Hi, we need a high-clearance chassis on rubber tracks that drives astride a crop row, steered by radio by someone walking beside it. Our growers want to carry sprayers, weeders and lamps over standing plants without a tractor on their beds. We're a start-up and want the first machines working on farms this season, then about 50 a year. It's a mid-priced product: put the money where a breakdown would cost a grower a day, and don't tie us to big up-front spending.

It has to pass over plants 850 mm tall and 750 mm wide. For our trailer, keep it within 1,550 mm wide and 1,500 mm long, and under 300 kg empty. Attachments go on top by hand, so the top can't be higher than 1,100 mm. It carries 150 kg up there. We decide where each attachment sits, so tell us if the place matters. Loaded, it should manage 25 degrees up, down or across, turn on the spot, and do at least 3 km/h on the flat. Average ground pressure should stay under 20 kPa, loaded, on level ground.

Our chargers are 48 V, so it runs on that, with 3 kW of drive power in all. We'd like three hours of row work per charge. It lives in mud and rain, on days up to 40 °C. If the radio drops out it must stop by itself. It must hold on a slope with the power off, and it needs a stop button that works even when the software has hung. Growers do their own repairs, so hand tools only, please.

**Design reasoning**

**What the slope and the row ask**

1. **Load cases.** My first mass budget is 220 kg. The groups add up to about 254 kg (two track units at 112, a top frame at 30), so I calculate with 250 kg plus the 150 kg load. I size for 30 degrees, to give the 25 some margin. The climb takes 400 × 9.81 × (0.5 + 0.1 × 0.87) = 2,300 N, with 0.1 for rolling in soil. At the sprocket's pitch radius of 115 mm that is 132 N m a side. A spin on soil, at a friction of 0.6, takes (0.6 × 3,924 × 0.825 / 4 / 1.066 + 196) × 0.115 = 75.

2. **Join the tracks overhead only.** An axle or belly beam would run through the crop. One arch would be lighter, but would leave each track to pitch about it. I use four posts, 1,100 mm apart along each unit, under a welded frame. Plants get 955 mm of height and 878 mm between the walls, or 854 between the screw heads.

3. **Track size.** A track 148 mm wide with 825 mm on the ground gives 3,924 N / (2 × 148 × 825) = 16 kPa. A 100 mm track would give 24 and miss the target.

4. **Place of the load.** The drive sprocket sits 220 mm up, out of the dirt, so the ground contact lies toward the idler end. A load centred 200 mm toward the idler puts the mass centre within about 13 mm of the contact's middle.

**Getting 140 N m to a sprocket in the mud**

5. **Motor and reducer.** Each side has a 1.5 kW, 48 V brushless motor of 4.8 N m. A gear motor straight on the drive shaft would save a chain, but would put motor and reducer at mud height and widen the machine. I set it on the deck and come down by chain. A 30:1 helical-hypoid reducer and 15:19 sprockets give 38:1. The rated 140 N m takes 140 / (38 × 0.92 × 0.98) = 4.1 N m from the motor and 113 from the reducer. A worm box at 75% would shed some 390 W in the cabinet, against 100 W at 92%.

6. **Peak.** The driver is set to 50 A, which gives 230 N m at the sprocket and 185 at the reducer, rated 200. The 12B chain then pulls 4.0 kN and breaks at 28.9. The reducer's overhung rating is 4.2 kN, so the chain teeth are turned inboard. The chain still runs 46 mm beyond the hollow shaft's end, so the maker must confirm the rating there before release.

7. **Drive shaft.** 42CrMo4, 30 mm at the bearings. Chain bending is 4.0 kN × 51 mm / 2,651 mm³ = 77 MPa. Two 6206 bearings sit in flanged housings. Both walls have a slot open at the drive end, so the shaft slides in with its bearings and track sprocket on.

8. **Track sprocket.** Twelve teeth in 25 mm polyethylene on a steel hub. Steel sleeves carry the screws' clamping force, since the plastic would creep under it.

**Rolling and tensioning**

9. **Wheels.** Turned polyethylene doesn't rust and needs no mould. The wheels run in pairs outside the guide horns, each on two sealed 6004 bearings. There are no springs; at this speed the track and soil do that work.

10. **Tension.** The idler axle rides in a 35 mm square bar inside a 40 mm tube. An M12 rod sets it, with 28 mm of take-up. For the chain, the reducer slides 17 mm back on the deck, pushed by two M8 screws.

**The frame that alone keeps the tracks apart**

11. **Posts and end rails.** I estimate 630 N m at a post's head on a 30 degree side slope, still to be tested. A 40 × 2.5 tube in S355 sees 630,000 / 4,190 = 150 MPa. A 40 × 2 tube in S235 would see 182 of its 235. The side and inner rails are 40 × 2 in S235: the whole load in the middle of one rail gives 1,470 × 1,060 / 4 / 3,470 = 112 MPa.

**Dry electrics and a sure stop**

12. **A pack on each side.** Each cabinet holds a 48 V, 25 Ah pack, fuse, contactor and driver, so no drive current crosses. Only a twelve-core cable does, inside the idler-end posts and rail, with a plug at each foot.

13. **Cooling.** A sealed fan blows about 40 m³/h through a louvred filter and out at the open foot. For 300 W the air alone would warm by 22 K; the walls take some of that. On a 40 °C day that means up to 62 °C, still to be compared with the makers' limits for pack and driver.

14. **Stopping.** A single stop button would be out of reach from the other side of the row, so each side's door has one. The two are in series, and either cuts the supply to both contactors and both spring-applied brakes. Each brake's 4 N m holds 4 × 38 = 152 N m at the sprocket; 30 degrees asks 112. A tilt sensor slows the machine to 0.4 m/s at 20 degrees, 0.2 at 25 and 0.1 at 27, where it stops and will only back out. So a sudden stop doesn't pitch it over with the load placed as above and its middle up to 150 mm above the rails. Such a load tips it at just under 30. At 25 the mass centre, 800 mm from the tipping edge, has 800 × (1 − cos 4.9°) = 2.9 mm to rise before it tips. A stop from 0.2 m/s lifts it by 0.2² / (2 × 9.81) = 2.0 mm at most; the 0.3 m/s that a load on the rails would allow lifts it by 4.6.

**How the pieces are made**

At 50 machines a year, no piece gets its own mould or die; the weldments need only jigs.
- Walls, deck, feet, gussets: laser-cut S235 with edges open to a welding torch; tapped, clinch-nut and foot-bolt holes are drilled.
- Frame, beam, risers: square tube, sawn square and drilled.
- Cabinet, doors, guard: 1.5 and 2 mm sheet, laser-cut, bent where needed, and welded, with a 4 mm frame round the door.
- Wheels, axles, shafts, hubs, housings: turned; keyseats milled, hub keyway broached.
- Track sprocket: milled from plate.
- Steel weldments: powder coated, with threads and sliding seats masked.
- Bought: tracks, motors, brakes, reducers, chains with their sprockets and taper bushes, bearings, packs, drivers, switchgear, door fittings and load labels.

**Assembly and service**

1. Weld and coat housings, undercarriages, cabinets and top frame.
2. Bolt gear motor and battery tray to the deck; lower the cabinet over them and screw it from below.
3. Lay the track round its sprocket, slide the undercarriage in between the horns, then fit the outer wheels.
4. Slide this running gear in from the drive end, bolt it to both walls and tension the track.
5. Fit chain and guard, then battery and door.
6. Plug in the top frame's harness and bolt its four feet down.

A pack lifts out through the door by two handles. Pulling a main fuse carrier cuts off its pack. The 24 V circuits span both sides, so both carriers come out before work on the wiring.

**Check against the brief**

- Plants 850 × 750 mm: met, 955 × 854.
- Outside 1,550 × 1,500 mm, top at 1,100: met without the shaft brakes, 1,388 × about 1,280, top at 995.
- Under 300 kg: met by estimate, about 254 before the shaft brakes, which may add 46; weigh the first machine.
- 150 kg at 25 degrees: torque and balance met with the load 200 mm toward the idler; grip on wet soil to be tested. It tips at 32 degrees, or just under 30 if the load's middle is 150 mm above the rails. Centred on the frame, it would tip at 27, and at just under 25 with the raised load, which misses the target. So a label on each side rail points to the load's place, and gives those 150 mm as the greatest height of its middle.
- 20 kPa: met on average, 16.
- 3 km/h: met, 79 rpm × 0.72 m = 3.4 km/h.
- Turning on the spot: met on soil, with 75 N m of the rated 140.
- 48 V and 3 kW: met, 2 × 1.5 kW on 48 V packs.
- Three hours: to be tested. Level soil takes 392 N × 0.94 m/s / 0.77 = 480 W. The near pack gives half of that and some 60 W for brakes and controls, so 1,200 Wh / 300 W makes about four hours. With 65 W more for the shaft brakes it makes 3.3.
- Radio loss, stop, holding: provided for while both chains are whole; timing to be tested on a slope. **Missed with a broken chain:** the brakes act through the chains, so it frees its side. Each drive shaft needs its own sealed, spring-applied brake. With the machine at its full 300 kg and loaded, 30 degrees asks each to hold 450 × 9.81 × 0.5 × 0.115 / 2 = 127 N m. Still to be worked out: that one fits the 81 mm a side left by the trailer's width, that the pair stays open on the 24 V converter's spare 2.7 A, or 65 W, and how the stop circuit then takes 2.2 + 2.7 = 4.9 A across, where its fuse is for 3 A and its three pins of 1.5 A carry 4.5. With 46 kg more at the drive end, a raised load would also tip the machine at 28 degrees, so the load's place and the speeds on slopes would need new sums.
- Rain and 40 °C: to be tested. The cabinet sheds rain but is open at its foot, so no pressure washing. The wheels grip their bearings up to about 48 °C; a black wheel in the sun may pass that, and then only an inner rib keeps it on. That stays open: the wheels need a bearing seat that heat can't loosen, such as a steel hub bolted through the plastic.
- Hand tools: met for packs, chains, whole wheels and tracks, though a change of track, idler or carrier roller means taking the running gear out. Missed for pressed-in bearings, which need a press or puller, and for the welded axles. So wheels with their bearings in, drive shafts complete with track sprocket, bearings and housings, and undercarriages and idler sliders with their axles are sold as spares that bolt in.
- Fatigue: the toes of the top gussets tire first. I estimate 58,000 loaded spins on concrete and far more on soil, to be tested.
- Price: not costed.
- First machines this season: not shown; it hangs on the design of the shaft brakes and of the wheels' new bearing seats, and on delivery times, which suppliers have yet to be asked for.

The model below still lacks the shaft brakes and the wheels' new bearing seats. It can't be released until they are in.

design.py (build123d, millimetres) builds the pieces and their assembly, and ends with product, the parts list, where each made piece names the folder of its shop programs. Its other words: bodies: what moves as one, the first standing still; joins: how the copies of a body hold; joints: a tree, each at 0 in the pose drawn; stops: copies that meet at the end of a range; couples: gears, screws, belts and cables; rolls: how it runs on the floor; cables: drawn only; order: each copy with the way it comes from, and how far; show: about six seconds of the product at work; along: threaded on before the wire is fixed; carries: the load of its use; yearly: how many are made in a year; spec: the ratings, loads, sizes and flows of such a product; drives: what moves each axis; tools: tool points with their payload. Part 1 of 4:

FILE: design.py
"""High-clearance rubber tracked chassis: two track units under a welded gantry."""

import math

from build123d import *


# x runs across the machine, y along it with the drive end at -y. On a track unit, u is measured outboard from its middle.
NEAR, FAR = -1, 1
SIDES = {NEAR: "near", FAR: "far"}
GAUGE = 1066  # between the middles of the tracks
TAPPED = {3: 0.5, 4: 0.7, 5: 0.8, 6: 1, 8: 1.25, 10: 1.5, 12: 1.75}  # thread: pitch
CLEAR = {3: 3.4, 4: 4.5, 5: 5.5, 6: 6.6, 8: 9, 10: 11, 12: 13.5}  # thread: clearance hole
WASHER = {5: (5.3, 10, 1), 6: (6.4, 12, 1.6), 8: (8.4, 16, 1.6), 10: (10.5, 20, 2)}  # bore, outside, thickness
NUT = {4: (7, 3.2), 6: (10, 5.2), 8: (13, 6.8), 10: (16, 8.4), 12: (18, 10.8)}  # across flats, height
WELD_NUT = (14, 6.5, 10.5, 0.5)  # DIN 929 M8: across flats, height, its centring collar and that one's height
WELD_NUT_HOLE = WELD_NUT[2] + 0.1  # takes the collar
CLINCH = {4: (5.4, 7.9, 2), 6: (8.7, 11, 4)}  # self-clinching nuts: hole, outside, height
WALL_T, PLATE_T, BLOCK_T, SHEET_T = 4, 5, 10, 2
SHEET_R = 2  # inside radius of bends in sheet
TUBE, TUBE_WALL, TUBE_R, CAP_T = 40, 2, 4, 3

# Track housing
UNIT_L, UNIT_W, DECK_Z = 1240, 188, 410
OUTSIDE_U = UNIT_W / 2
INSIDE_U = OUTSIDE_U - WALL_T
UNDER_DECK_Z = DECK_Z - PLATE_T
WALL_END_Y, WALL_EDGE_Z, WALL_SKIRT_Z = 581, 166, 127
WALL_END = [(UNIT_L / 2, DECK_Z), (UNIT_L / 2, 345), (WALL_END_Y, 288), (WALL_END_Y, 158),
            (550, WALL_SKIRT_Z), (466, WALL_SKIRT_Z), (401, WALL_EDGE_Z)]
VENT_W, VENT_L, VENT_ANGLE, VENT_PITCH, VENT_Y, VENT_Z, VENTS = 46, 144, -45, 158, 70, 282, 5
NOTCH_Y, NOTCH_Z, NOTCH_W = 131, 190, 60  # lets a spanner in to the tension screw
WINDOW_Y, WINDOW_Z, WINDOW_L, WINDOW_H = -322, 383, 155, 40  # lets a spanner in to the reducer's bolts
SHAFT_SLOT_W, MOUTH_R, WINDOW_R = 44, 7, 5
HOOK_Y, HOOK_Z, HOOK_D = -597, 391, 5  # the housing hangs by this hole to be coated
TAB_Y, TAB_W, TAB_H, TAB_R = -448, 62, 53, 7  # a spanner reaches the lock nuts between tab and cabinet
PUSH_Z, PUSH_APART, PUSH_L = 448, 38, 80  # two set screws, keyed from outside, push the reducer back to tension the chain
CABLE_HOLE, CABLE_HOLE_U, CABLE_HOLE_Y = 20, 22, 216  # for 20 mm snap-in grommets
DUCT_W, DUCT_H, DUCT_OVERHANG = 40, 40, 25  # a channel under the deck shields the cable from cabinet to post
DECK_SOCKET_M, DECK_SOCKET_PITCH, DECK_SOCKET_L, DECK_SOCKET_H = 16, 1.5, 10, 4  # takes the gantry's M12 plug (IEC 61076-2-101)
PLUG_M, PLUG_REACH, PLUG_D, PLUG_L = 12, 8.5, 20, 55

# Running gear
TRACK_W, TRACK_T, TRACK_PITCH, TRACK_LINKS, TREAD_H = 148, 13, 60, 45, 15
TREAD_BLOCK = [(14, -6), (21, -8), (24, -16), (37, -16), (40, -10), (47, -11), (50, -20), (61, -20), (64, -15), (73, -15),
               (73, 3), (60, 4), (56, 10), (44, 12), (40, 20), (27, 20), (24, 12), (14, 10)]
HORN_FLANK, HORN_IN, HORN_OUT = [(15, 0), (7, 26)], 17, 32  # half width and height
BAR_FLANK = [(14, 0), (8.5, 15), (4.5, 20)]  # drive bars between the horns, eased at the tip to run into the sprocket
ROAD_D, IDLER_D, ROLLER_D = 136, 216, 100
BELT_Z = TREAD_H + TRACK_T
ROAD_Z, IDLER_Z, ROLLER_Z = BELT_Z + ROAD_D / 2, BELT_Z + IDLER_D / 2, 236
ROAD_FIRST_Y, ROAD_PITCH, IDLER_Y = 271, 213, 457
ROAD_Y = [ROAD_FIRST_Y - k * ROAD_PITCH for k in range(4)]
ROLLER_Y = ROAD_Y[1]
WHEEL_IN_U, WHEEL_W, WHEEL_RIM_W, WHEEL_EDGE = 35, 28, 23, 2
ROAD_FACE = [(50, WHEEL_RIM_W), (47, 25), (40, 25), (33, WHEEL_W)]  # radius, height: the face steps up to the hub
IDLER_FACE = [(82, WHEEL_RIM_W), (78, 25), (58, 25), (50, WHEEL_W)]
ROLLER_FACE = [(38, WHEEL_RIM_W), (29, WHEEL_W)]
WHEEL_BEARING = (20, 42, 12, 27)  # 6004-2RS: bore, outside, width, over the inner ring
WHEEL_SEAT_D, WHEEL_RIB_D = 41.8, 36  # a press of 0.2, tight to 48 C; the rib between the bearings keeps the wheel on
AXLE_MID_D, AXLE_SEAT_U, AXLE_END_U, AXLE_M = 25, 62, 85, 12  # bright bar, h9, in a drilled hole
AXLE_THREAD_U = AXLE_SEAT_U + 2.7  # where the thread runs out
AXLE_SEAT_D = WHEEL_BEARING[0] - 0.02  # g6
WHEEL_SPACER_D, WHEEL_SPACER_BORE = 25, 20.5
AXLE_WASHER_D = 26
WHEEL_SPACER_L = WHEEL_W - 2 * WHEEL_BEARING[2]
BEAM_FROM, BEAM_TO = -400, 305
BEAM_TOP = ROAD_Z + TUBE / 2
CROSS_Y, CROSS_Z, CROSS_BOLTS, CROSS_PLATE_L = (221, -50, -264), 191, 94, 120
CROSS_PLAY = 0.8  # the undercarriage slides in between the coated walls, and its screws draw them in
CROSS_L = 2 * (INSIDE_U - BLOCK_T) - CROSS_PLAY
RISER_L = CROSS_Z - TUBE / 2 - BEAM_TOP
SHORT_RISER_L = RISER_L - TUBE
ROLLER_POST_L = ROLLER_Z - AXLE_MID_D / 2 - CAP_T - BEAM_TOP  # the axle lies on its cap, 11 under the track's horns
DRAIN_D, DRAIN_AT = 6, 12  # in the capped tubes
IDLER_TRAVEL, IDLER_TAKE_UP = 12, 28  # back from taut, and on for a stretched track
GUIDE_FROM, GUIDE_TO = 165, IDLER_Y - AXLE_MID_D / 2 - IDLER_TRAVEL
SLIDER, SLIDER_R, SLIDER_FROM, SLIDER_TO = 35, 3, 285, IDLER_Y + 28  # bright bar, masked and greased where it slides
SEAM_GROOVE_W, SEAM_GROOVE_DEPTH = 10, 2  # passes the seam of the guide, a precision tube to EN 10305-5 with a bore of 35.3 at least
ANCHOR_Y, ANCHOR_H = 121, 44
STRUT_FROM = ROLLER_Y + TUBE / 2  # a strut props the anchor plate against the roller post
TENSION_ROD_L, TENSION_ROD_IN, SLIDER_THREAD_L, JAM_NUT_H = 210, 18, 20, 6  # the rod is fast in the slider, and passes through the anchor plate
TENSION_ROD_Y = SLIDER_FROM + TENSION_ROD_IN - TENSION_ROD_L
TENSION_NUT_Y = ANCHOR_Y + BLOCK_T

# Drive shaft and track sprocket
DRIVE_Y, DRIVE_Z = -521, 220
SPROCKET_TEETH, SPROCKET_R, SPROCKET_T = 12, 109, 25  # teeth and thickness
CORD = SPROCKET_TEETH * TRACK_PITCH / 2 / math.pi - SPROCKET_R  # the track's cords lie so far under its inner face
GAP_FLOOR_R, GAP_FLOOR_W, GAP_MOUTH_W, GAP_R, TOOTH_R = 85, 15, 32, 6, 3  # 12 mm of flank lie against each bar, with 4 under it for mud
KEY_ANGLE = -34  # where the drive shaft's keyways point, and a gap of each of its sprockets
HUB_FLANGE_D, HUB_FLANGE_T, HUB_SPIGOT_D, HUB_L, HUB_BORE, HUB_BOLT_R, HUB_BOLTS = 98, 10, 52, 60, 35, 39, 6
HUB_U = -SPROCKET_T / 2 - HUB_FLANGE_T
BOLT_SLEEVE_D, BOLT_SLEEVE_PRESS = 16, 0.1  # the screws clamp steel sleeves to the hub, and these drive the plastic
SHAFT_BEARING = (30, 62, 16, 40.3)  # 6206-2RS
HOUSING_D, HOUSING_FLANGE_T, HOUSING_BOSS_D, HOUSING_L, HOUSING_BOLTS = 102, 10, 74, 27, 60
HOUSING_LIP, HOUSING_LIP_D, HOUSING_WEB = 4, 54, 2.5  # the lip meets the outer ring only
PILOT_D, PILOT_BORE, PILOT_L = SHAFT_SLOT_W - 0.3, 38, 3  # seats in the end of the wall's slot, and lines the bearings up
END_FLOAT = 1.2  # each outer ring slides between lip and circlip, so neither coat nor wall screws load the balls
HOUSING_CLIP = (65, 2.15, 2, 5.5, 7.3)  # DIN 472 62: groove, its width, ring's thickness, width and lugs
HOUSING_CLIP_Z = HOUSING_LIP + SHAFT_BEARING[2] + END_FLOAT
BEARING_U = INSIDE_U - HOUSING_LIP - END_FLOAT / 2 - SHAFT_BEARING[2]
SHAFT_D, SHAFT_PLAY, SHAFT_PRESS, COLLAR_D, COLLAR_L = 30, 0.02, 0.01, 40, 6  # hubs slide on, bearings sit on k5 seats
KEY, HUB_KEY = (8, 7, 4, 3.3), (10, 8, 5, 3.3)  # DIN 6885: width, height, depth in the shaft and in the hub
MOTOR_KEY, BRAKE_KEY = (6, 6, 3.5, 2.8), (5, 5, 3, 2.3)
HUB_KEY_L, CHAIN_KEY_L, REDUCER_KEY_L, MOTOR_KEY_L, BRAKE_KEY_L = 56, 32, 70, 28, 16
HUB_CLIP = (33, 1.6, 1.5, 3.9, 5.6)  # DIN 471 35: groove, its width, ring's thickness, width and lugs
OUTPUT_CLIP = (26.6, 1.6, 1.5, 3.2, 4.7)  # DIN 471 28
SHAFT_END_U, SHAFT_CENTRE_D = 156, 8
SHAFT_SPACER_D, SHAFT_SPACER_BORE = 35, 30.3

# Chain drive: 12B-1 chain (ISO 606), which breaks at 28.9 kN and pulls 2.4 kN rated and 4.0 at peak
CHAIN_PITCH, CHAIN_LINKS, CHAIN_ROLLER = 19.05, 50, 12.07
CHAIN_B1, CHAIN_B2, CHAIN_PIN, CHAIN_PIN_L, CHAIN_H, CHAIN_WAIST, CHAIN_PLATE = 11.68, 15.62, 5.72, 22.7, 16.13, 12.9, 1.8
# Taper bushes 2012 and 1610 clamp the sprockets without play, and grip about 250 and 180 N m before their keys are asked
DRIVE_WHEEL, OUTPUT_WHEEL = (19, 124.2, 90, 32, 70), (15, 99.8, 70, 25, 57)  # teeth, over the teeth, hub, its length, bush
BUSH_TAPER, BUSH_SLIT, BUSH_SCREW_D = 4, 2, 10
CHAIN_TEETH = (DRIVE_WHEEL[0], OUTPUT_WHEEL[0])
CHAIN_WHEEL_T, CHAIN_HUB_U = 11.1, 122.4  # the teeth are turned inboard, near the bearings
CHAIN_U = CHAIN_HUB_U + CHAIN_WHEEL_T / 2
CHAIN_RUNS = CHAIN_LINKS - sum(CHAIN_TEETH) / 2
CHAIN_CENTRES = CHAIN_PITCH / 4 * (CHAIN_RUNS + math.sqrt(CHAIN_RUNS**2 - 2 * ((CHAIN_TEETH[0] - CHAIN_TEETH[1]) / math.pi) ** 2))
CHAIN_KEY_U = CHAIN_HUB_U + 0.2 + CHAIN_KEY_L / 2
SHAFT_SPACER_L = CHAIN_HUB_U - BEARING_U - SHAFT_BEARING[2]

# Helical-hypoid reducer of size 63, motor and brake
HELICAL_RATIO, HYPOID_RATIO, INPUT_OFFSET, LAY_OFFSET = 3, 10, 63, 28
REDUCER_U, REDUCER_H, REDUCER_L, REDUCER_W, REDUCER_TOP, REDUCER_HUB_L, REDUCER_HUB_D, REDUCER_BORE = 26, 72, 144, 103, 102, 112, 45, 28
REDUCER_BOLTS, REDUCER_FOOT_T, REDUCER_FLANGE_Y = (100, 85), 8, 95
REDUCER_SLACK, REDUCER_TAKE_UP = 4, 17  # it slides on the deck: forward to fit the chain, back for 2% of wear
OUTPUT_Z = DECK_Z + REDUCER_H
OUTPUT_Y = DRIVE_Y + math.sqrt(CHAIN_CENTRES**2 - (OUTPUT_Z - DRIVE_Z) ** 2)
OUTPUT_COLLAR_U, OUTPUT_COLLAR_D, OUTPUT_NECK_D, OUTPUT_FILLET = REDUCER_U + REDUCER_HUB_L / 2, 35, 32, 1.2
OUTPUT_CLIP_U = REDUCER_U - REDUCER_HUB_L / 2
OUTPUT_END_U = OUTPUT_CLIP_U - 5
MOTOR_SQUARE, MOTOR_FLANGE_T, MOTOR_SPIGOT, MOTOR_BOLT_R, MOTOR_L, MOTOR_SHAFT, MOTOR_SHAFT_L, MOTOR_TAIL = 110, 12, 95, 65, 180, 19, 40, 14
MOTOR_Y, MOTOR_Z = OUTPUT_Y + REDUCER_FLANGE_Y, OUTPUT_Z + INPUT_OFFSET
MOTOR_PLUGS, MOTOR_PLUG_H = (130, 100), 16  # power and Hall sockets, from the flange
BRAKE_D, BRAKE_L, BRAKE_BOLT_R, BRAKE_FLANGE, BRAKE_DISC, BRAKE_PLATE, BRAKE_GAP, BRAKE_HUB, BRAKE_HUB_L = 87, 42.3, 36, 6, 6, 5, 0.2, 24, 18
BRAKE_Y = MOTOR_Y + MOTOR_L

# Chain guard
GUARD_Y, GUARD_CENTRES, GUARD_W, GUARD_FACE_U, GUARD_DEPTH, GUARD_DROP = -342, 318, 146, 161, 40, 5  # it covers the reducer's whole slide
GUARD_ANGLE = math.degrees(math.atan2(DRIVE_Z - OUTPUT_Z, DRIVE_Y - GUARD_Y))
GUARD_FACE_T = 1.5
GUARD_RIM_W, GUARD_SEAM, GUARD_SEAM_AT = GUARD_DEPTH - GUARD_FACE_T, 0.4, 45  # the seam lies on top, below the guard's middle
BRACKET_L, BRACKET_FOOT, BRACKET_H, BRACKET_HOLE_X, BRACKET_SCREWS = 70, 22, 64, 13, 50
BRACKETS = [(255, -1), (169, 1)]  # along the guard, and to which side
GUARD_BACK_U, GUARD_BACK_W, GUARD_BACK_AT, GUARD_BACK_HOLE = 112, 142, (125, 225), 40  # keeps fingers out of the chain from behind
SPACER_D, SPACER_BORE = 12, 8

# Cabinet and door. It sheds rain but is open at its foot, so the electrics sit high, and are sealed, potted or varnished.
CAB_FROM, CAB_TO, CAB_TOP = -436, 238, 855
FRONT_IN_U, BACK_IN_U = OUTSIDE_U - SHEET_T, SHEET_T - OUTSIDE_U
HOOD_MOUTH_W, HOOD_MOUTH_H, HOOD_MOUTH_R = 158, 62, 6
SIDE_MOUTH_L, SIDE_MOUTH_H = 135, 28
OUTPUT_SLOT_Z, OUTPUT_SLOT_L, OUTPUT_SLOT_W = 480, 185, 40
PASSAGE_W = 60  # behind the guard the slot is open downward, so the cabinet goes on and off over the fitted shaft
# A fan blows filtered air in over the pack and out at the foot: 40 m3/h and the walls carry off the drive's 300 W at a rise of 16 K
FAN_Z, FAN, FAN_T, FAN_FLANGE, FAN_BORE, FAN_HUB, FAN_STRUT, FAN_BLADES, FAN_SCREWS, FILTER_T = 798, 92, 25, 4, 88, 37, 3, 7, 82.5, 8
FAN_Y = CAB_TO - SHEET_T - FILTER_T - FAN_T
LOUVRE_D, LOUVRE_BORE, MESH_RIB = FAN_BORE - 0.5, 84, 2  # the filter's louvre fills the opening in the hood
SLAT_T, SLAT_PITCH, SLAT_ANGLE, SLATS = 1.2, 8, 45, 11  # the slats overlap, and shed rain to the outside
GRILLE_WIRE, GRILLE_RINGS = 1.6, range(12, 45, 8)  # on the fan's inner face
HINGE_Y, HINGE_Z, HINGE, HINGE_HOLES, HINGE_T, HINGE_RISE = -400, (787, 613), 40, 25, 4, 4.2
OPENING_TO, OPENING_TOP, OPENING_BOTTOM, STEP_Y, STEP_Z, DOOR_GAP = 219, 838, 429, -168, 558, 2
JAMB_LAP, JAMB_LIP, JAMB_SETBACK, HINGE_LAP = 8, 11, 4, 20
JAMB_U = FRONT_IN_U - JAMB_SETBACK
GASKET_T, GASKET_FROM, GASKET_TO, GASKET_AT_HINGE = 5.5, 2.5, 10.5, 8  # soft foam all round, drawn free; the coated door squeezes it by 30%
LUG_L, LUG_W, LUG_T, LUG_HOLE_X, LUGS = 30, 26, 6, 18, [(-1, 217), (-1, -415), (1, 217), (1, -6)]  # on the back (-1) or front (1), at y
LUG_CLEAR = 6  # M5 screws, with play for the welded lugs
CONTROL_Z, BUTTON_Y, SOCKET_Y, METER_Y, STOP_Y = 775, 120, 40, -79, -197
BUTTON_HOLE, SOCKET_M = 19.2, 22  # for a 19 mm panel button and an M22 socket
METER_FACE, METER_BODY, METER_WINDOW = (61, 33), (57, 29), (43, 13)
STOP_HOLE, STOP_SCREWS, STOP_TRAVEL = 27, 48, 8
LATCH_Y, LATCH_Z, LATCH_FACE, LATCH_PEG_Z, LATCH_M, LATCH_BARREL = 180, 632, (89, 29), 44, 19, 14
HINGE_M = 4
DRIVER_U, DRIVER_Y, DRIVER_SCREWS, DRIVER_H = {NEAR: -14, FAR: -14}, -272, (70, 185), 45  # the motor's leads pass clear of the stop switch's
DRIVER_Z = CAB_TOP - SHEET_T
DRIVER_TERMINALS = {"minus": -68, "plus": -50, "U": -20, "V": -4, "W": 12, "hall": 42, "signal": 64}  # along it

# Battery and gear plate
PACK, PACK_U, PACK_Y, PACK_POLES, PAD_T = (140, 180, 300), -10, 102, (42, -70), 3
PACK_POLE_H = 12
HANDLE_L, HANDLE_H, HANDLE_BAR, HANDLE_APART = 110, 45, 12, 56  # a grip on each side of the clamp bar
PACK_Z = DECK_Z + SHEET_T + PAD_T
PACK_TOP = PACK_Z + PACK[2]
TIE_APART, TIE_L, TRAY_L, TRAY_H, TRAY_PLAY, CLAMP_W = 204, 335, 226, 20, 0.5, 25
TRAY_SIDE_L, TRAY_TAB_X, TRAY_TAB_W, TRAY_TONGUE_R = 164, 40, 36, 5
PANEL_Y, PANEL_Z, PANEL_L, PANEL_H, PANEL_T, PANEL_BOLTS = -210, 700, 350, 200, 2, (324, 174)
PANEL_U = BACK_IN_U + LUG_T + PANEL_T
STANDOFF_D = 4.2  # M3, self-clinching
EAR_T = 3
POWER_STUDS = {"Main fuse": (44, 26), "Branch fuse": (28, 20), "Contactor": (22, 54)}  # how far apart and how high
CARRIER, CARRIER_FLOOR, CARRIER_IN, CARRIER_GRIP = (24, 18, 44), 8, 22, 4  # the main fuse pulls out by hand, and so isolates its pack
POLES, POLE_PITCH, POLE_FLOOR = 10, 10, 12
GEAR = {  # y, z, angle, between its screws
    "Main fuse": (-76, 740, 90, 76),
    "Branch fuse": (-352, 739, 90, 50),
    "Contactor": (-298, 714, 90, 56),
    "Converter": (-290, 645, 0, 76),
    "Terminal block": (-170, 635, 0, 116),
}
BOARD_Y, BOARD_Z, BOARD_L, BOARD_H, BOARD_T, BOARD_SCREWS, BOARD_STANDOFF = -165, 732, 120, 80, 1.6, (110, 70), 10
BOARD_U = PANEL_U + BOARD_STANDOFF
BOARD_PLUGS = {"supply": (42, -30), "near": (14, -30), "far": (-26, -30), "stop": (42, 28), "receiver": (-44, 20)}  # from the board's middle
RECEIVER_Y, RECEIVER_Z, AERIAL_Y, AERIAL_Z, AERIAL_L = -75, 660, -275, 500, 48
CLAMP_BASE, CLAMP_FOOT, CLAMP_WINDOW = 22, 2, (14, 10)  # stick-on cable clamps
DOOR_CLAMP_Y, DOOR_CLAMP_Z = (-10, -150, -340), 736
END_CLAMPS = {"door": (32, 660), "pack": (-18, 600)}  # u and z on the cabinet's end
PACK_LEAD_Y, PACK_LEAD_Z, BACK_CLAMP_Y, BACK_CLAMP_Z = -18, 455, -150, 560
LANE_Z, LANE_CLAMP_Y, RISER_CLAMP = 818, (130, 10), (-64, 640)  # the gantry's and the fan's leads pass above the pack

# Gantry
TOP_Z, FRAME_W, POST_Y, INNER_RAIL_X = 995, 1270, 550, 230
PAYLOAD_Y = 200  # the load's middle; with 150 kg there the machine tips at 32 degrees toward either end
LOAD_MARK = (80, 30, 1)  # length, height, thickness; its peak points up to the load's middle
PORTAL_WALL = 2.5  # of posts and end rails, which alone keep the tracks apart in a spin or across a slope
RAIL_Z = TOP_Z - TUBE / 2
FOOT, FOOT_BOLTS, FOOT_R, FOOT_HOLE = 100, 80, 8, 28
FOOT_TOP = DECK_Z + BLOCK_T
POST_L = TOP_Z - TUBE - FOOT_TOP
END_RAIL_L, SIDE_RAIL_L = FRAME_W - 2 * CAP_T, 2 * POST_Y - TUBE
RAIL_PLAY = 0.8  # the coated rails drop in between the end rails
INNER_RAIL_L = SIDE_RAIL_L - 2 * BLOCK_T - RAIL_PLAY
RAIL_BOLTS, RAIL_PLATE_L = 64, 92
SLEEVE_D, SLEEVE_WALL = 16, 2.5
DRAW_HOLE, DRAW_HOLE_U = 25, 50  # in the idler end rail's unloaded overhangs, to lead the cable into each post; a plug shuts it
FOOT_GUSSET, TOP_GUSSET, GUSSET_LAND = (28, 42), (50, 50), 3

ON_FLOOR = (Align.CENTER, Align.CENTER, Align.MIN)
HANGING = (Align.CENTER, Align.CENTER, Align.MAX)


def grid(a, b):
    """The corners of a rectangle of screws."""
    return [(i * a / 2, j * b / 2) for i in (-1, 1) for j in (-1, 1)]


def ring(radius, count, start=0):
    return [polar(radius, start + k * 360 / count) for k in range(count)]


def polar(radius, angle):
    return (radius * math.cos(math.radians(angle)), radius * math.sin(math.radians(angle)))


def on_guard(along, across):
    """y and z of a point given from the guard's upper end, along and across it."""
    (a, b), (c, d) = polar(along, GUARD_ANGLE), polar(across, GUARD_ANGLE + 90)
    return (GUARD_Y + a + c, OUTPUT_Z + b + d)


def lug_u(wall, reach):
    return FRONT_IN_U - reach if wall > 0 else BACK_IN_U + reach


# Hole patterns that two pieces share
WALL_SCREWS = [(y + k * CROSS_BOLTS / 2, CROSS_Z) for y in CROSS_Y for k in (-1, 1)]
BEARING_SCREWS = [(DRIVE_Y + a, DRIVE_Z + b) for a, b in grid(HOUSING_BOLTS, HOUSING_BOLTS)]
GUARD_SCREWS = [on_guard(along + k * BRACKET_SCREWS / 2, hand * (GUARD_W / 2 + BRACKET_HOLE_X))
                for along, hand in BRACKETS for k in (-1, 1)]
GUARD_BACK_SCREWS = [on_guard(along, 0) for along in GUARD_BACK_AT]
FOOT_SCREWS = [(a, end * POST_Y + b) for end in (-1, 1) for a, b in grid(FOOT_BOLTS, FOOT_BOLTS)]
REDUCER_SCREWS = [(REDUCER_U + b, OUTPUT_Y + a) for a, b in grid(*REDUCER_BOLTS)]
CABINET_SCREWS = [(lug_u(wall, LUG_HOLE_X), y) for wall, y in LUGS]
TIE_RODS = [(PACK_U, PACK_Y + k * TIE_APART / 2) for k in (-1, 1)]
BUSH_SPOT, DECK_SOCKET_SPOT = (CABLE_HOLE_U, CABLE_HOLE_Y), (0, POST_Y)
FAN_HOLES = grid(FAN_SCREWS, FAN_SCREWS)
FRAME_HINGE_SCREWS = [(HINGE_Y - HINGE_HOLES / 2, z + k * HINGE_HOLES / 2) for z in HINGE_Z for k in (-1, 1)]
DOOR_HINGE_SCREWS = [(y + HINGE_HOLES, z) for y, z in FRAME_HINGE_SCREWS]
STOP_SCREW_SPOTS = [(STOP_Y + k * STOP_SCREWS / 2, CONTROL_Z) for k in (-1, 1)]
PANEL_SCREWS = [(PANEL_Y + a, PANEL_Z + b) for a, b in grid(*PANEL_BOLTS)]
GEAR_SCREWS = {name: [(y + a, z + b) for a, b in ring(apart / 2, 2, angle)] for name, (y, z, angle, apart) in GEAR.items()}
PANEL_NUTS = [p for spots in GEAR_SCREWS.values() for p in spots]
BOARD_POSTS = [(BOARD_Y + a, BOARD_Z + b) for a, b in grid(*BOARD_SCREWS)]
RAIL_BOLT_X = [s * INNER_RAIL_X + k * RAIL_BOLTS / 2 for s in SIDES for k in (-1, 1)]


# ---------------------------------------------------------------- features that pieces share


def holes(spots, d):
    with BuildSketch() as circles:
        with Locations(*spots):
            Circle(d / 2)
    return circles.sketch


def half_section(points):
    """The half section of a turned piece, from (radius, z) corners."""
    with BuildSketch(Plane.XZ) as section:
        with BuildLine():
            Polyline(*points, close=True)
        make_face()
    return section.sketch


def outline(points, radius=0):
    with BuildSketch() as shape:
        with BuildLine():
            Polyline(*points, close=True)
        make_face()
        if radius:
            fillet(shape.vertices(), radius)
    return shape.sketch


def bent_section(path, thickness, radius, plane):
    """The section of a bent sheet: path runs round its outside, anticlockwise, through square corners."""
    points = [Vector(p) for p in path]
    lefts = [(b - a).normalized().rotate(Axis.Z, 90) * thickness for a, b in zip(points, points[1:])]
    inner = [p + a + b for p, a, b in zip(points, [Vector(), *lefts], [*lefts, Vector()])]
    with BuildSketch(plane) as section:
        with BuildLine():
            FilletPolyline(*points, radius=radius + thickness)
            FilletPolyline(*inner, radius=radius)
            Line(points[0], inner[0])
            Line(points[-1], inner[-1])
        make_face()
    return section.sketch


def keyed_bore(d, key=KEY):
    """A bore with its DIN 6885 keyway toward +x."""
    with BuildSketch() as bore:
        Circle(d / 2)
        Rectangle(d / 2 + key[3], key[0], align=(Align.MIN, Align.CENTER))
    return bore.sketch


def keyseat(shaft_d, z, length, key):
    """The floor of a keyseat on the +x side of a shaft along z."""
    with BuildSketch(Plane.YZ.offset(shaft_d / 2 - key[2])) as seat:
        with Locations((0, z)):
            SlotOverall(length, key[0], rotation=90)
    return seat.sketch


def belt_wraps(wheels):
    """For each wheel in a belt: centre, radius, and the angles at which the belt runs on and off."""
    leaves = []
    for (a, ra), (b, rb) in zip(wheels, wheels[1:] + wheels[:1]):
        leaves.append(math.degrees(math.atan2(b.Y - a.Y, b.X - a.X) - math.acos((ra - rb) / (b - a).length)))
    return [(c, r, on, on + (off - on) % 360) for (c, r), on, off in zip(wheels, leaves[-1:] + leaves, leaves)]


def belt_pitches(wheels, rolling, teeth, count):
    """Point and outward direction of each pitch. The wheels take up belt at their rolling radii; the first has a gap at KEY_ANGLE."""
    wraps, stretches = belt_wraps(wheels), []
    for (c, r, on, off), (c2, r2, _, _), radius in zip(wraps, wraps[1:] + wraps[:1], rolling):
        stretches.append((math.radians(off - on) * radius, c, r, on, off - on, Vector()))
        run = c2 + Vector(polar(r2, off)) - c - Vector(polar(r, off))
        stretches.append((run.length, c, r, off, 0, run))
    whole, pitches = sum(s[0] for s in stretches), []
    first = math.radians((KEY_ANGLE - wraps[0][2]) % (360 / teeth)) * rolling[0]
    for k in range(count):
        left = (first + k * whole / count) % whole
        for length, c, r, start, sweep, run in stretches:
            if 0 <= left < length:
                out = Vector(polar(1, start + sweep * left / length))
                pitches.append((c + out * r + run * (left / length), out))
            left -= length
    return pitches


def square_tube(length, cross_holes=(), hole=AXLE_MID_D, wall=TUBE_WALL):
    """Tube along z from 0, drilled through along x."""
    with BuildPart() as tube:
        with BuildSketch():
            RectangleRounded(TUBE, TUBE, TUBE_R)
            RectangleRounded(TUBE - 2 * wall, TUBE - 2 * wall, TUBE_R - wall, mode=Mode.SUBTRACT)
        extrude(amount=length)
        for z in cross_holes:
            with Locations((0, 0, z)):
                Cylinder(hole / 2, 2 * TUBE, rotation=(0, 90, 0), mode=Mode.SUBTRACT)
    return tube.part


def sleeve(outside, bore, length):
    with BuildPart() as piece:
        Cylinder(outside / 2, length, align=ON_FLOOR)
        Cylinder(bore / 2, length, align=ON_FLOOR, mode=Mode.SUBTRACT)
    return piece.part


def drilled_plate(length, width, thickness, radius, spots, d):
    with BuildPart() as plate:
        with BuildSketch():
            RectangleRounded(length, width, radius)
            add(holes(spots, d), mode=Mode.SUBTRACT)
        extrude(amount=thickness)
    return plate.part


# ---------------------------------------------------------------- track housing (upright plates are drawn in y and z)


def make_inner_wall():
    with BuildPart() as wall:
        with BuildSketch() as flat:
            add(outline([*WALL_END[::-1], *[(-y, z) for y, z in WALL_END]]))
            with Locations((NOTCH_Y, NOTCH_Z - NOTCH_W / 2)):
                SlotCenterToCenter(NOTCH_W, NOTCH_W, rotation=90, mode=Mode.SUBTRACT)
            with Locations((DRIVE_Y - SHAFT_SLOT_W, DRIVE_Z)):
                SlotCenterToCenter(2 * SHAFT_SLOT_W, SHAFT_SLOT_W, mode=Mode.SUBTRACT)
            notch = [v for v in flat.vertices() if abs(v.X - NOTCH_Y) < NOTCH_W and v.Y < WALL_EDGE_Z + 1]
            slot = [v for v in flat.vertices() if v.X < 1 - WALL_END_Y and abs(v.Y - DRIVE_Z) < SHAFT_SLOT_W]
            fillet(notch + slot, MOUTH_R)
            with Locations((VENT_Y, VENT_Z)), GridLocations(VENT_PITCH, 0, VENTS, 1):
                SlotOverall(VENT_L, VENT_W, rotation=VENT_ANGLE, mode=Mode.SUBTRACT)
            with Locations((WINDOW_Y, WINDOW_Z)):
                RectangleRounded(WINDOW_L, WINDOW_H, WINDOW_R, mode=Mode.SUBTRACT)
            add(holes(WALL_SCREWS, CLEAR[10]), mode=Mode.SUBTRACT)
            add(holes(BEARING_SCREWS, CLEAR[8]), mode=Mode.SUBTRACT)
        extrude(amount=WALL_T)
    return wall.part


def make_outer_wall():
    with BuildPart() as wall:
        add(make_inner_wall())
        extrude(holes(GUARD_SCREWS + GUARD_BACK_SCREWS, CLINCH[6][0]), WALL_T, mode=Mode.SUBTRACT)
        extrude(holes([(HOOK_Y, HOOK_Z)], HOOK_D), WALL_T, mode=Mode.SUBTRACT)
    return wall.part


def make_deck():
    with BuildPart() as deck:
        with BuildSketch():
            Rectangle(2 * INSIDE_U, UNIT_L)
            add(holes(FOOT_SCREWS, WELD_NUT_HOLE), mode=Mode.SUBTRACT)
            with Locations(*[(u, y + (REDUCER_TAKE_UP - REDUCER_SLACK) / 2) for u, y in REDUCER_SCREWS]):
                SlotCenterToCenter(REDUCER_TAKE_UP + REDUCER_SLACK, CLEAR[8], rotation=90, mode=Mode.SUBTRACT)
            for spots, d in ((CABINET_SCREWS, LUG_CLEAR), (TIE_RODS, CLEAR[6]), ([BUSH_SPOT], CABLE_HOLE), ([DECK_SOCKET_SPOT], DECK_SOCKET_M)):
                add(holes(spots, d), mode=Mode.SUBTRACT)
        extrude(amount=PLATE_T)
    return deck.part


DUCT_RUN = Vector(DECK_SOCKET_SPOT) - Vector(BUSH_SPOT)
DUCT_L = round(DUCT_RUN.length) + 2 * DUCT_OVERHANG


def make_cable_duct():
    """Along z, with its back at y = 0."""
    with BuildPart() as duct:
        with BuildSketch():
            Rectangle(DUCT_W, DUCT_H, align=(Align.CENTER, Align.MIN))
            with Locations((0, SHEET_T)):
                Rectangle(DUCT_W - 2 * SHEET_T, DUCT_H, align=(Align.CENTER, Align.MIN), mode=Mode.SUBTRACT)
        extrude(amount=DUCT_L)
    return duct.part


def standing_tab(width, height, radius, spots, d):
    with BuildPart() as tab:
        with BuildSketch() as flat:
            Rectangle(width, height, align=(Align.CENTER, Align.MIN))
            fillet(flat.vertices().group_by(Axis.Y)[-1], radius)
            add(holes(spots, d), mode=Mode.SUBTRACT)
        extrude(amount=BLOCK_T)
    return tab.part


TAB_HOLES = [(k * PUSH_APART / 2, PUSH_Z - DECK_Z) for k in (-1, 1)]


def make_tension_tab():
    return standing_tab(TAB_W, TAB_H, TAB_R, TAB_HOLES, 8)


# ---------------------------------------------------------------- undercarriage

BEAM_HOLES = [y - BEAM_FROM for y in ROAD_Y]
BEAM_DRAINS = (DRAIN_AT, BEAM_TO - BEAM_FROM - DRAIN_AT)
CROSS_PLATE_HOLES = ring(CROSS_BOLTS / 2, 2)


def make_beam():
    """Its +y face is the underside."""
    with BuildPart() as beam:
        add(square_tube(BEAM_TO - BEAM_FROM, BEAM_HOLES))
        with Locations(*[(0, TUBE / 2, z) for z in BEAM_DRAINS]):
            Cylinder(DRAIN_D / 2, 4 * TUBE_WALL, rotation=(90, 0, 0), mode=Mode.SUBTRACT)
    return beam.part


def make_riser():
    return square_tube(RISER_L)


def make_short_riser():
    return square_tube(SHORT_RISER_L)


def make_cross_tube():
    return square_tube(CROSS_L)


def make_roller_post():
    return square_tube(ROLLER_POST_L, [DRAIN_AT], DRAIN_D)


def make_idler_guide():
    return square_tube(GUIDE_TO - GUIDE_FROM)


def make_cross_plate():
    return drilled_plate(CROSS_PLATE_L, TUBE + 4, BLOCK_T, 5, CROSS_PLATE_HOLES, 10)


def make_anchor_plate():
    return standing_tab(TUBE, ANCHOR_H, 5, [(0, IDLER_Z - BEAM_TOP)], CLEAR[12])


def make_anchor_strut():
    with BuildPart() as strut:
        Box(TUBE, ANCHOR_Y + BLOCK_T - STRUT_FROM, PLATE_T, align=(Align.CENTER, Align.MIN, Align.MIN))
    return strut.part


def tapped_hole(m, depth):
    """The half section of a blind tapped hole that runs up from z = 0."""
    core, drilled = round(m - TAPPED[m] + 0.04, 1) / 2, depth + 3 * TAPPED[m]
    return half_section([(0, 0), (m / 2, 0), (m / 2, depth), (core, depth), (core, drilled), (0, drilled + core / math.tan(math.radians(59)))])


def make_idler_slider():
    length = SLIDER_TO - SLIDER_FROM
    with BuildPart() as slider:
        with BuildSketch():
            RectangleRounded(SLIDER, SLIDER, SLIDER_R)
            with Locations((0, SLIDER / 2)):
                Rectangle(SEAM_GROOVE_W, 2 * SEAM_GROOVE_DEPTH, mode=Mode.SUBTRACT)
        extrude(amount=length)
        with Locations((0, 0, IDLER_Y - SLIDER_FROM)):
            Cylinder(AXLE_MID_D / 2, 2 * SLIDER, rotation=(0, 90, 0), mode=Mode.SUBTRACT)
        revolve(tapped_hole(12, SLIDER_THREAD_L), Axis.Z, mode=Mode.SUBTRACT)
    return slider.part


AXLE_END = [(AXLE_MID_D / 2, WHEEL_IN_U - 0.5), (AXLE_MID_D / 2 - 0.5, WHEEL_IN_U), (AXLE_SEAT_D / 2, WHEEL_IN_U),
            (AXLE_SEAT_D / 2, AXLE_SEAT_U - 0.8), (AXLE_SEAT_D / 2 - 0.8, AXLE_SEAT_U),
            (AXLE_M / 2, AXLE_SEAT_U), (AXLE_M / 2, AXLE_END_U - 1.2), (AXLE_M / 2 - 1.2, AXLE_END_U)]


def make_axle():
    with BuildPart() as axle:
        revolve(half_section([(0, -AXLE_END_U), *[(r, -z) for r, z in AXLE_END[::-1]], *AXLE_END, (0, AXLE_END_U)]), Axis.Z)
    return axle.part


SEAT_LEAD = 0.6


def wheel_outside(d, face):
    """From the inner face over the tread to the hub."""
    r, e = d / 2, WHEEL_EDGE
    return [(r - e, 0), (r, e), (r, WHEEL_RIM_W - e), (r - e, WHEEL_RIM_W), *face]


def wheel(d, face):
    seat, rib, deep, c = WHEEL_SEAT_D / 2, WHEEL_RIB_D / 2, WHEEL_BEARING[2], SEAT_LEAD
    pocket = [(rib, deep), (seat, deep), (seat, c), (seat + c, 0)]  # a 6004 bearing from each side, against a rib
    with BuildPart() as disc:
        revolve(half_section([*pocket, *wheel_outside(d, face), *[(r, WHEEL_W - z) for r, z in pocket[::-1]]]), Axis.Z)
    return disc.part


def make_road_wheel():
    return wheel(ROAD_D, ROAD_FACE)


def make_idler():
    return wheel(IDLER_D, IDLER_FACE)


def make_carrier_roller():
    return wheel(ROLLER_D, ROLLER_FACE)


def make_axle_washer():
    return sleeve(AXLE_WASHER_D, CLEAR[AXLE_M], PLATE_T)


def make_wheel_spacer():
    return sleeve(WHEEL_SPACER_D, WHEEL_SPACER_BORE, WHEEL_SPACER_L)


# ---------------------------------------------------------------- rubber track

TRACK_WHEELS = [(Vector(DRIVE_Y, DRIVE_Z), SPROCKET_R), (Vector(ROAD_Y[-1], ROAD_Z), ROAD_D / 2), (Vector(IDLER_Y, IDLER_Z), IDLER_D / 2),
                (Vector(ROLLER_Y, ROLLER_Z), ROLLER_D / 2)]


def track_loop(depth):
    with BuildSketch() as loop:
        with BuildLine():
            arcs = [CenterArc(c, r + depth, on, off - on) for c, r, on, off in belt_wraps(TRACK_WHEELS)]
            for a, b in zip(arcs, arcs[1:] + arcs[:1]):
                Line(a @ 1, b @ 0)
        make_face()
    return loop.sketch


def track_links():
    """A place on the inner face for each pitch: x across the track, y along it, z outward. The bars lie in the sprocket's gaps."""
    pitches = belt_pitches(TRACK_WHEELS, [r + CORD for _, r in TRACK_WHEELS], SPROCKET_TEETH, TRACK_LINKS)
    return [Plane(point, x_dir=(0, 0, 1), z_dir=out).location for point, out in pitches]


def make_track():
    with BuildPart() as tread:
        with BuildSketch(Plane.XY.offset(TRACK_T - 3)):
            add(outline([(x, -y) for x, y in TREAD_BLOCK][::-1]))
        extrude(amount=TREAD_H + 3, taper=6)
        mirror(about=Plane.YZ)
    with BuildPart() as teeth:
        for flank, half in ((HORN_FLANK, HORN_OUT), (BAR_FLANK, HORN_IN)):
            side = [(flank[0][0], 3), *[(width, -height) for width, height in flank]]
            with BuildSketch(Plane.YZ):
                add(outline([*[(-y, z) for y, z in side], *side[::-1]]))
            extrude(amount=half, both=True)
            if half > HORN_IN:
                Box(2 * HORN_IN, TRACK_PITCH, 2 * TRACK_PITCH, mode=Mode.SUBTRACT)
    links = track_links()
    with BuildPart() as track:
        with BuildSketch():
            add(track_loop(TRACK_T))
            add(track_loop(0), mode=Mode.SUBTRACT)
        extrude(amount=TRACK_W / 2, both=True)
        with BuildSketch(Plane.XY.offset(-HORN_IN + 4)):  # a shallow channel runs between the tread blocks
            add(track_loop(TRACK_T + 1))
            add(track_loop(TRACK_T - 2), mode=Mode.SUBTRACT)
        extrude(amount=2 * HORN_IN - 8, mode=Mode.SUBTRACT)
        with Locations(*links):
            add(tread.part.solids() + teeth.part.solids())
        with Locations(*[link * Pos(0, 0, TRACK_T - 2) for link in links]):
            Box(2 * HORN_IN - 5, 18, 6)  # ribs across the channel
        split(bisect_by=Plane.ZX)  # the floor flattens the blocks at each end of the lower run
    return track.part


# ---------------------------------------------------------------- drive shaft

HUB_SCREWS = ring(HUB_BOLT_R, HUB_BOLTS, 30)
HUB_LEAD = 0.8


def make_track_sprocket():
    flare = (GAP_MOUTH_W - GAP_FLOOR_W) / 2 / (SPROCKET_R - GAP_FLOOR_R)
    flank = [(GAP_FLOOR_R, GAP_FLOOR_W / 2), (SPROCKET_R + 4, GAP_MOUTH_W / 2 + 4 * flare)]
    with BuildPart() as sprocket:
        with BuildSketch() as flat:
            Circle(SPROCKET_R)
            with PolarLocations(0, SPROCKET_TEETH):
                add(outline([*[(x, -y) for x, y in flank], *flank[::-1]]), mode=Mode.SUBTRACT)
            fillet([v for v in flat.vertices() if math.hypot(v.X, v.Y) > SPROCKET_R - 1], TOOTH_R)
            fillet([v for v in flat.vertices() if math.hypot(v.X, v.Y) < GAP_FLOOR_R + 1], GAP_R)
            Circle(HUB_SPIGOT_D / 2, mode=Mode.SUBTRACT)
            add(holes(HUB_SCREWS, BOLT_SLEEVE_D), mode=Mode.SUBTRACT)
        extrude(amount=SPROCKET_T)
    return sprocket.part


BOLT_SLEEVE_R = (BOLT_SLEEVE_D + BOLT_SLEEVE_PRESS) / 2
BOLT_SLEEVE_OUTSIDE = [(BOLT_SLEEVE_R, 0), (BOLT_SLEEVE_R, SPROCKET_T - 0.5), (BOLT_SLEEVE_R - 0.5, SPROCKET_T)]


def make_sprocket_sleeve():
    with BuildPart() as piece:
        revolve(half_section([(CLEAR[8] / 2, 0), *BOLT_SLEEVE_OUTSIDE, (CLEAR[8] / 2, SPROCKET_T)]), Axis.Z)
    return piece.part


HUB_OUTSIDE = [(HUB_FLANGE_D / 2 - 1, 0), (HUB_FLANGE_D / 2, 1), (HUB_FLANGE_D / 2, HUB_FLANGE_T - 1), (HUB_FLANGE_D / 2 - 1, HUB_FLANGE_T),
               (HUB_SPIGOT_D / 2 - 0.05, HUB_FLANGE_T), (HUB_SPIGOT_D / 2 - 0.05, HUB_L - 1), (HUB_SPIGOT_D / 2 - 1.05, HUB_L)]


def make_sprocket_hub():
    r, c = HUB_BORE / 2, HUB_LEAD
    with BuildPart() as hub:
        revolve(half_section([(r, c), (r + c, 0), *HUB_OUTSIDE, (r + c / 2, HUB_L), (r, HUB_L - c / 2)]), Axis.Z)
        extrude(keyed_bore(HUB_BORE, HUB_KEY), HUB_L, mode=Mode.SUBTRACT)
        extrude(holes(HUB_SCREWS, 8), HUB_FLANGE_T, mode=Mode.SUBTRACT)
    return hub.part


HOUSING_SCREWS = grid(HOUSING_BOLTS, HOUSING_BOLTS)
HOUSING_PILOT = [(PILOT_D / 2 - 0.5, -PILOT_L), (PILOT_D / 2, 0.5 - PILOT_L), (PILOT_D / 2, 0), (HOUSING_D / 2 - 1, 0), (HOUSING_D / 2, 1)]
HOUSING_BOSS = [(HOUSING_D / 2, HOUSING_FLANGE_T - 1), (HOUSING_D / 2 - 1, HOUSING_FLANGE_T), (HOUSING_BOSS_D / 2, HOUSING_FLANGE_T),
                (HOUSING_BOSS_D / 2, HOUSING_L - 1), (HOUSING_BOSS_D / 2 - 1, HOUSING_L)]
HOUSING_INSIDE = [(SHAFT_BEARING[1] / 2 + 0.8, HOUSING_L), (SHAFT_BEARING[1] / 2, HOUSING_L - 0.8), (SHAFT_BEARING[1] / 2, HOUSING_LIP),
                  (HOUSING_LIP_D / 2, HOUSING_LIP), (HOUSING_LIP_D / 2, HOUSING_WEB), (PILOT_BORE / 2, HOUSING_WEB),
                  (PILOT_BORE / 2, -PILOT_L)]  # H7 seat for a 6206


def make_bearing_housing():
    with BuildPart() as housing:
        revolve(half_section(HOUSING_PILOT + HOUSING_BOSS + HOUSING_INSIDE), Axis.Z)
        with Locations((0, 0, HOUSING_CLIP_Z)):
            Cylinder(HOUSING_CLIP[0] / 2, HOUSING_CLIP[1], align=ON_FLOOR, mode=Mode.SUBTRACT)
        extrude(holes(HOUSING_SCREWS, 8), HOUSING_FLANGE_T, mode=Mode.SUBTRACT)
    return housing.part


SEAT_R, SLIP_R = (SHAFT_D + SHAFT_PRESS) / 2, (SHAFT_D - SHAFT_PLAY) / 2
HUB_SEAT_R, REDUCER_SEAT_R = (HUB_BORE - SHAFT_PLAY) / 2, (REDUCER_BORE - SHAFT_PLAY) / 2
CHAIN_END = [(SLIP_R, SHAFT_END_U - 1), (SLIP_R - 1, SHAFT_END_U)]
DRIVE_SHAFT_INNER = [(SEAT_R - 1, -OUTSIDE_U), (SEAT_R, 1 - OUTSIDE_U), (SEAT_R, -BEARING_U), (HUB_SEAT_R - 0.3, -BEARING_U),
                     (HUB_SEAT_R, 0.3 - BEARING_U), (HUB_SEAT_R, HUB_U - COLLAR_L), (COLLAR_D / 2, HUB_U - COLLAR_L)]
DRIVE_SHAFT_OUTER = [(COLLAR_D / 2, HUB_U), (HUB_SEAT_R, HUB_U), (HUB_SEAT_R, BEARING_U - 0.5), (HUB_SEAT_R - 0.5, BEARING_U),
                     (SEAT_R, BEARING_U), (SEAT_R, INSIDE_U), (SLIP_R, INSIDE_U + 1), *CHAIN_END]
OUTPUT_SHAFT_INNER = [(REDUCER_SEAT_R - 1, OUTPUT_END_U), (REDUCER_SEAT_R, OUTPUT_END_U + 1), (REDUCER_SEAT_R, OUTPUT_COLLAR_U),
                      (OUTPUT_COLLAR_D / 2, OUTPUT_COLLAR_U)]
OUTPUT_SHAFT_OUTER = [(OUTPUT_COLLAR_D / 2, OUTPUT_COLLAR_U + COLLAR_L - 3), (OUTPUT_NECK_D / 2, OUTPUT_COLLAR_U + COLLAR_L),
                      (OUTPUT_NECK_D / 2, CHAIN_HUB_U), (SLIP_R, CHAIN_HUB_U), *CHAIN_END]
HUB_KEY_U = HUB_U + HUB_L / 2
CHAIN_KEYSEAT = (SHAFT_D, CHAIN_KEY_U, CHAIN_KEY_L, KEY)
DRIVE_KEYSEATS = [(HUB_BORE, HUB_KEY_U, HUB_KEY_L, HUB_KEY), CHAIN_KEYSEAT]

OUTPUT_KEYSEATS = [(REDUCER_BORE, REDUCER_U, REDUCER_KEY_L, KEY), CHAIN_KEYSEAT]


def keyed_shaft(profile, keyseats, clip, groove_z):
    """Along z, which counts as u: a centre hole at each end, keyseats and a circlip groove."""
    start, centre = profile[0][1], SHAFT_CENTRE_D / 2
    deep = centre * math.sqrt(3)
    with BuildPart() as shaft:
        revolve(half_section([(0, start + deep), (centre, start), *profile, (centre, SHAFT_END_U), (0, SHAFT_END_U - deep)]), Axis.Z)
        with Locations((0, 0, groove_z)):
            add(sleeve(2 * COLLAR_D, clip[0], clip[1]), mode=Mode.SUBTRACT)
        for seat in keyseats:
            extrude(keyseat(*seat), COLLAR_D, mode=Mode.SUBTRACT)
    return shaft.part


def make_drive_shaft():
    return keyed_shaft(DRIVE_SHAFT_INNER + DRIVE_SHAFT_OUTER, DRIVE_KEYSEATS, HUB_CLIP, HUB_U + HUB_L)


def make_output_shaft():
    with BuildPart() as shaft:
        add(keyed_shaft(OUTPUT_SHAFT_INNER + OUTPUT_SHAFT_OUTER, OUTPUT_KEYSEATS, OUTPUT_CLIP, OUTPUT_CLIP_U - OUTPUT_CLIP[1]))
        shoulder = shaft.edges().filter_by(GeomType.CIRCLE).filter_by_position(Axis.Z, OUTPUT_COLLAR_U - 0.1, OUTPUT_COLLAR_U + 0.1)
        fillet(shoulder.sort_by(SortBy.RADIUS)[0], OUTPUT_FILLET)
    return shaft.part


def make_shaft_spacer():
    return sleeve(SHAFT_SPACER_D, SHAFT_SPACER_BORE, SHAFT_SPACER_L)


# ---------------------------------------------------------------- chain drive and guard


def pitch_radius(teeth):
    return CHAIN_PITCH / 2 / math.sin(math.pi / teeth)


def tooth_gap(teeth, tip_d):
    """One gap of ISO 606, on +x."""
    seat, flank = 0.505 * CHAIN_ROLLER, 0.12 * CHAIN_ROLLER * (teeth + 2)  # radii of a roller's seat and of the tooth's flank
    t, pitch_r = math.radians(70 - 45 / teeth), pitch_radius(teeth)
    end = (pitch_r - seat * math.cos(t), seat * math.sin(t))
    fx, fy = pitch_r - (seat + flank) * math.cos(t), (seat + flank) * math.sin(t)
    far, r = math.hypot(fx, fy), tip_d / 2 + 0.3
    tip = polar(r, math.degrees(math.atan2(fy, fx) - math.acos((far**2 + r**2 - flank**2) / (2 * far * r))))
    a = (math.atan2(end[1] - fy, end[0] - fx) + math.atan2(tip[1] - fy, tip[0] - fx)) / 2
    on = (fx + flank * math.cos(a), fy + flank * math.sin(a))
    with BuildSketch() as gap:
        with BuildLine():
            ThreePointArc(end, (pitch_r - seat, 0), (end[0], -end[1]))
            ThreePointArc((end[0], -end[1]), (on[0], -on[1]), (tip[0], -tip[1]))
            Polyline((tip[0], -tip[1]), (r + 1, -tip[1]), (r + 1, tip[1]), tip)
            ThreePointArc(tip, on, end)
        make_face()
    return gap.sketch


def bush_blank(wheel):
    """The cone of a taper bush, with the two set screws that draw it in."""
    length, bush_d = wheel[3:]
    with BuildPart() as blank:
        Cone(bush_d / 2 - length * math.tan(math.radians(BUSH_TAPER)), bush_d / 2, length, align=ON_FLOOR)
        with Locations((0, 0, length)), GridLocations(0, bush_d - 3, 1, 2):
            Cylinder(BUSH_SCREW_D / 2, 0.7 * length, align=HANGING)
    return blank.part


def taper_bush(wheel):
    length, bush_d = wheel[3:]
    with BuildPart() as bush:
        add(bush_blank(wheel))
        extrude(keyed_bore(SHAFT_D), length, mode=Mode.SUBTRACT)
        Box(bush_d, BUSH_SLIT, length, align=(Align.MAX, Align.CENTER, Align.MIN), mode=Mode.SUBTRACT)
        with BuildSketch(Plane.XY.offset(length)), GridLocations(0, bush_d - 3, 1, 2):
            RegularPolygon(BUSH_SCREW_D / 4, 6, major_radius=False)
        extrude(amount=-6, mode=Mode.SUBTRACT)
    return bush.part


def chain_sprocket(wheel):
    """Its teeth stand on z = 0, and its hub above them."""
    teeth, tip_d, hub_d, length, _ = wheel
    side, root, t = 0.13 * CHAIN_PITCH, (tip_d - CHAIN_PITCH) / 2, CHAIN_WHEEL_T
    with BuildPart() as sprocket:
        revolve(half_section([(0, 0), (root, 0), (tip_d / 2, side), (tip_d / 2, t - side), (root, t), (hub_d / 2, t), (hub_d / 2, length),
                              (0, length)]), Axis.Z)
        with BuildSketch(), PolarLocations(0, teeth):
            add(tooth_gap(teeth, tip_d))
        extrude(amount=t, mode=Mode.SUBTRACT)
        add(bush_blank(wheel), mode=Mode.SUBTRACT)
    return sprocket.part


def make_chain_sprocket():
    return chain_sprocket(DRIVE_WHEEL)


def make_chain_bush():
    return taper_bush(DRIVE_WHEEL)


def make_output_sprocket():
    return chain_sprocket(OUTPUT_WHEEL)


def make_output_bush():
    return taper_bush(OUTPUT_WHEEL)


CHAIN_WHEELS = list(zip((Vector(DRIVE_Y, DRIVE_Z), Vector(OUTPUT_Y, OUTPUT_Z)), map(pitch_radius, CHAIN_TEETH)))
CHAIN_PINS = belt_pitches(CHAIN_WHEELS, [teeth * CHAIN_PITCH / 2 / math.pi for teeth in CHAIN_TEETH], CHAIN_TEETH[0], CHAIN_LINKS)
TOP_PIN = max(CHAIN_PINS, key=lambda pin: pin[0].Y)[1]
OUTPUT_ANGLE = math.degrees(math.atan2(TOP_PIN.Y, TOP_PIN.X))  # where the output shaft's keyways point, and a gap of its sprocket


def chain_links():
    """The middle of each link, in y and z."""
    pins = [point for point, _ in CHAIN_PINS]
    return [Location((p + q) / 2, (0, 0, math.degrees(math.atan2(q.Y - p.Y, q.X - p.X)))) for p, q in zip(pins, pins[1:] + pins[:1])]


def chain_plate():
    with BuildSketch() as plate:
        SlotCenterToCenter(CHAIN_PITCH, CHAIN_H)
        with GridLocations(0, CHAIN_WAIST + CHAIN_PITCH, 1, 2):
            Circle(CHAIN_PITCH / 2, mode=Mode.SUBTRACT)
    return plate.sketch


def make_chain():
    links = chain_links()
    with BuildPart() as chain:
        for first, inside, thickness in ((0, CHAIN_B1 / 2, (CHAIN_B2 - CHAIN_B1) / 2), (1, CHAIN_B2 / 2 + 0.1, CHAIN_PLATE)):
            with BuildSketch(Plane.XY.offset(inside), Plane.XY.offset(-inside - thickness)):
                with Locations(*links[first::2]):
                    add(chain_plate())
            extrude(amount=thickness)
        with Locations(*[point for point, _ in CHAIN_PINS]):
            Cylinder(CHAIN_ROLLER / 2, CHAIN_B1)
            Cylinder(CHAIN_PIN / 2, CHAIN_PIN_L)
    return chain.part


def make_guard_face():
    with BuildPart() as face:
        with BuildSketch():
            SlotCenterToCenter(GUARD_CENTRES, GUARD_W)
        extrude(amount=GUARD_FACE_T)
    return face.part


def make_guard_rim():
    with BuildPart() as rim:
        with BuildSketch():
            SlotCenterToCenter(GUARD_CENTRES, GUARD_W)
            SlotCenterToCenter(GUARD_CENTRES, GUARD_W - 2 * SHEET_T, mode=Mode.SUBTRACT)
            with Locations((-GUARD_SEAM_AT, GUARD_W / 2)):
                Rectangle(GUARD_SEAM, 4 * SHEET_T, mode=Mode.SUBTRACT)  # the butt weld
        extrude(amount=GUARD_RIM_W)
    return rim.part


def make_guard_back():
    with BuildPart() as back:
        with BuildSketch():
            with Locations(on_guard(GUARD_DROP + GUARD_CENTRES / 2, 0)):
                SlotCenterToCenter(GUARD_CENTRES, GUARD_BACK_W, rotation=GUARD_ANGLE)
            with Locations((OUTPUT_Y + (REDUCER_TAKE_UP - REDUCER_SLACK) / 2, OUTPUT_Z)):
                SlotCenterToCenter(REDUCER_TAKE_UP + REDUCER_SLACK, GUARD_BACK_HOLE, mode=Mode.SUBTRACT)
            add(holes([(DRIVE_Y, DRIVE_Z)], GUARD_BACK_HOLE), mode=Mode.SUBTRACT)
            add(holes(GUARD_BACK_SCREWS, CLEAR[6]), mode=Mode.SUBTRACT)
        extrude(amount=SHEET_T)
    return back.part


def make_guard_spacer():
    return sleeve(SPACER_D, SPACER_BORE, GUARD_BACK_U - OUTSIDE_U)


BRACKET_HOLES = [(BRACKET_HOLE_X, k * BRACKET_SCREWS / 2) for k in (-1, 1)]


def make_guard_bracket():
    with BuildPart() as bracket:
        extrude(bent_section([(0, BRACKET_H), (0, 0), (BRACKET_FOOT, 0)], SHEET_T, SHEET_R, Plane.XZ), BRACKET_L / 2, both=True)
        extrude(holes(BRACKET_HOLES, CLEAR[6]), SHEET_T, mode=Mode.SUBTRACT)
    return bracket.part


# ---------------------------------------------------------------- gear motor

INPUT_PLANE, LAY_PLANE = (Plane((0, offset, 0), x_dir=(0, 1, 0), z_dir=(1, 0, 0)) for offset in (INPUT_OFFSET, LAY_OFFSET))
CROWN_R, CROWN_FACE, CROWN_BACK = 50, 12, 26
PINION_R, HELICAL_FROM, HELICAL_TO, JOURNAL_R, JOURNAL_END = 8.5, -64, -52, 7.5, -69  # along the shafts, from the output's axis
LAY_GEAR_R = INPUT_OFFSET - LAY_OFFSET - PINION_R - 0.5
MOTOR_SCREWS = ring(MOTOR_BOLT_R, 4, 45)
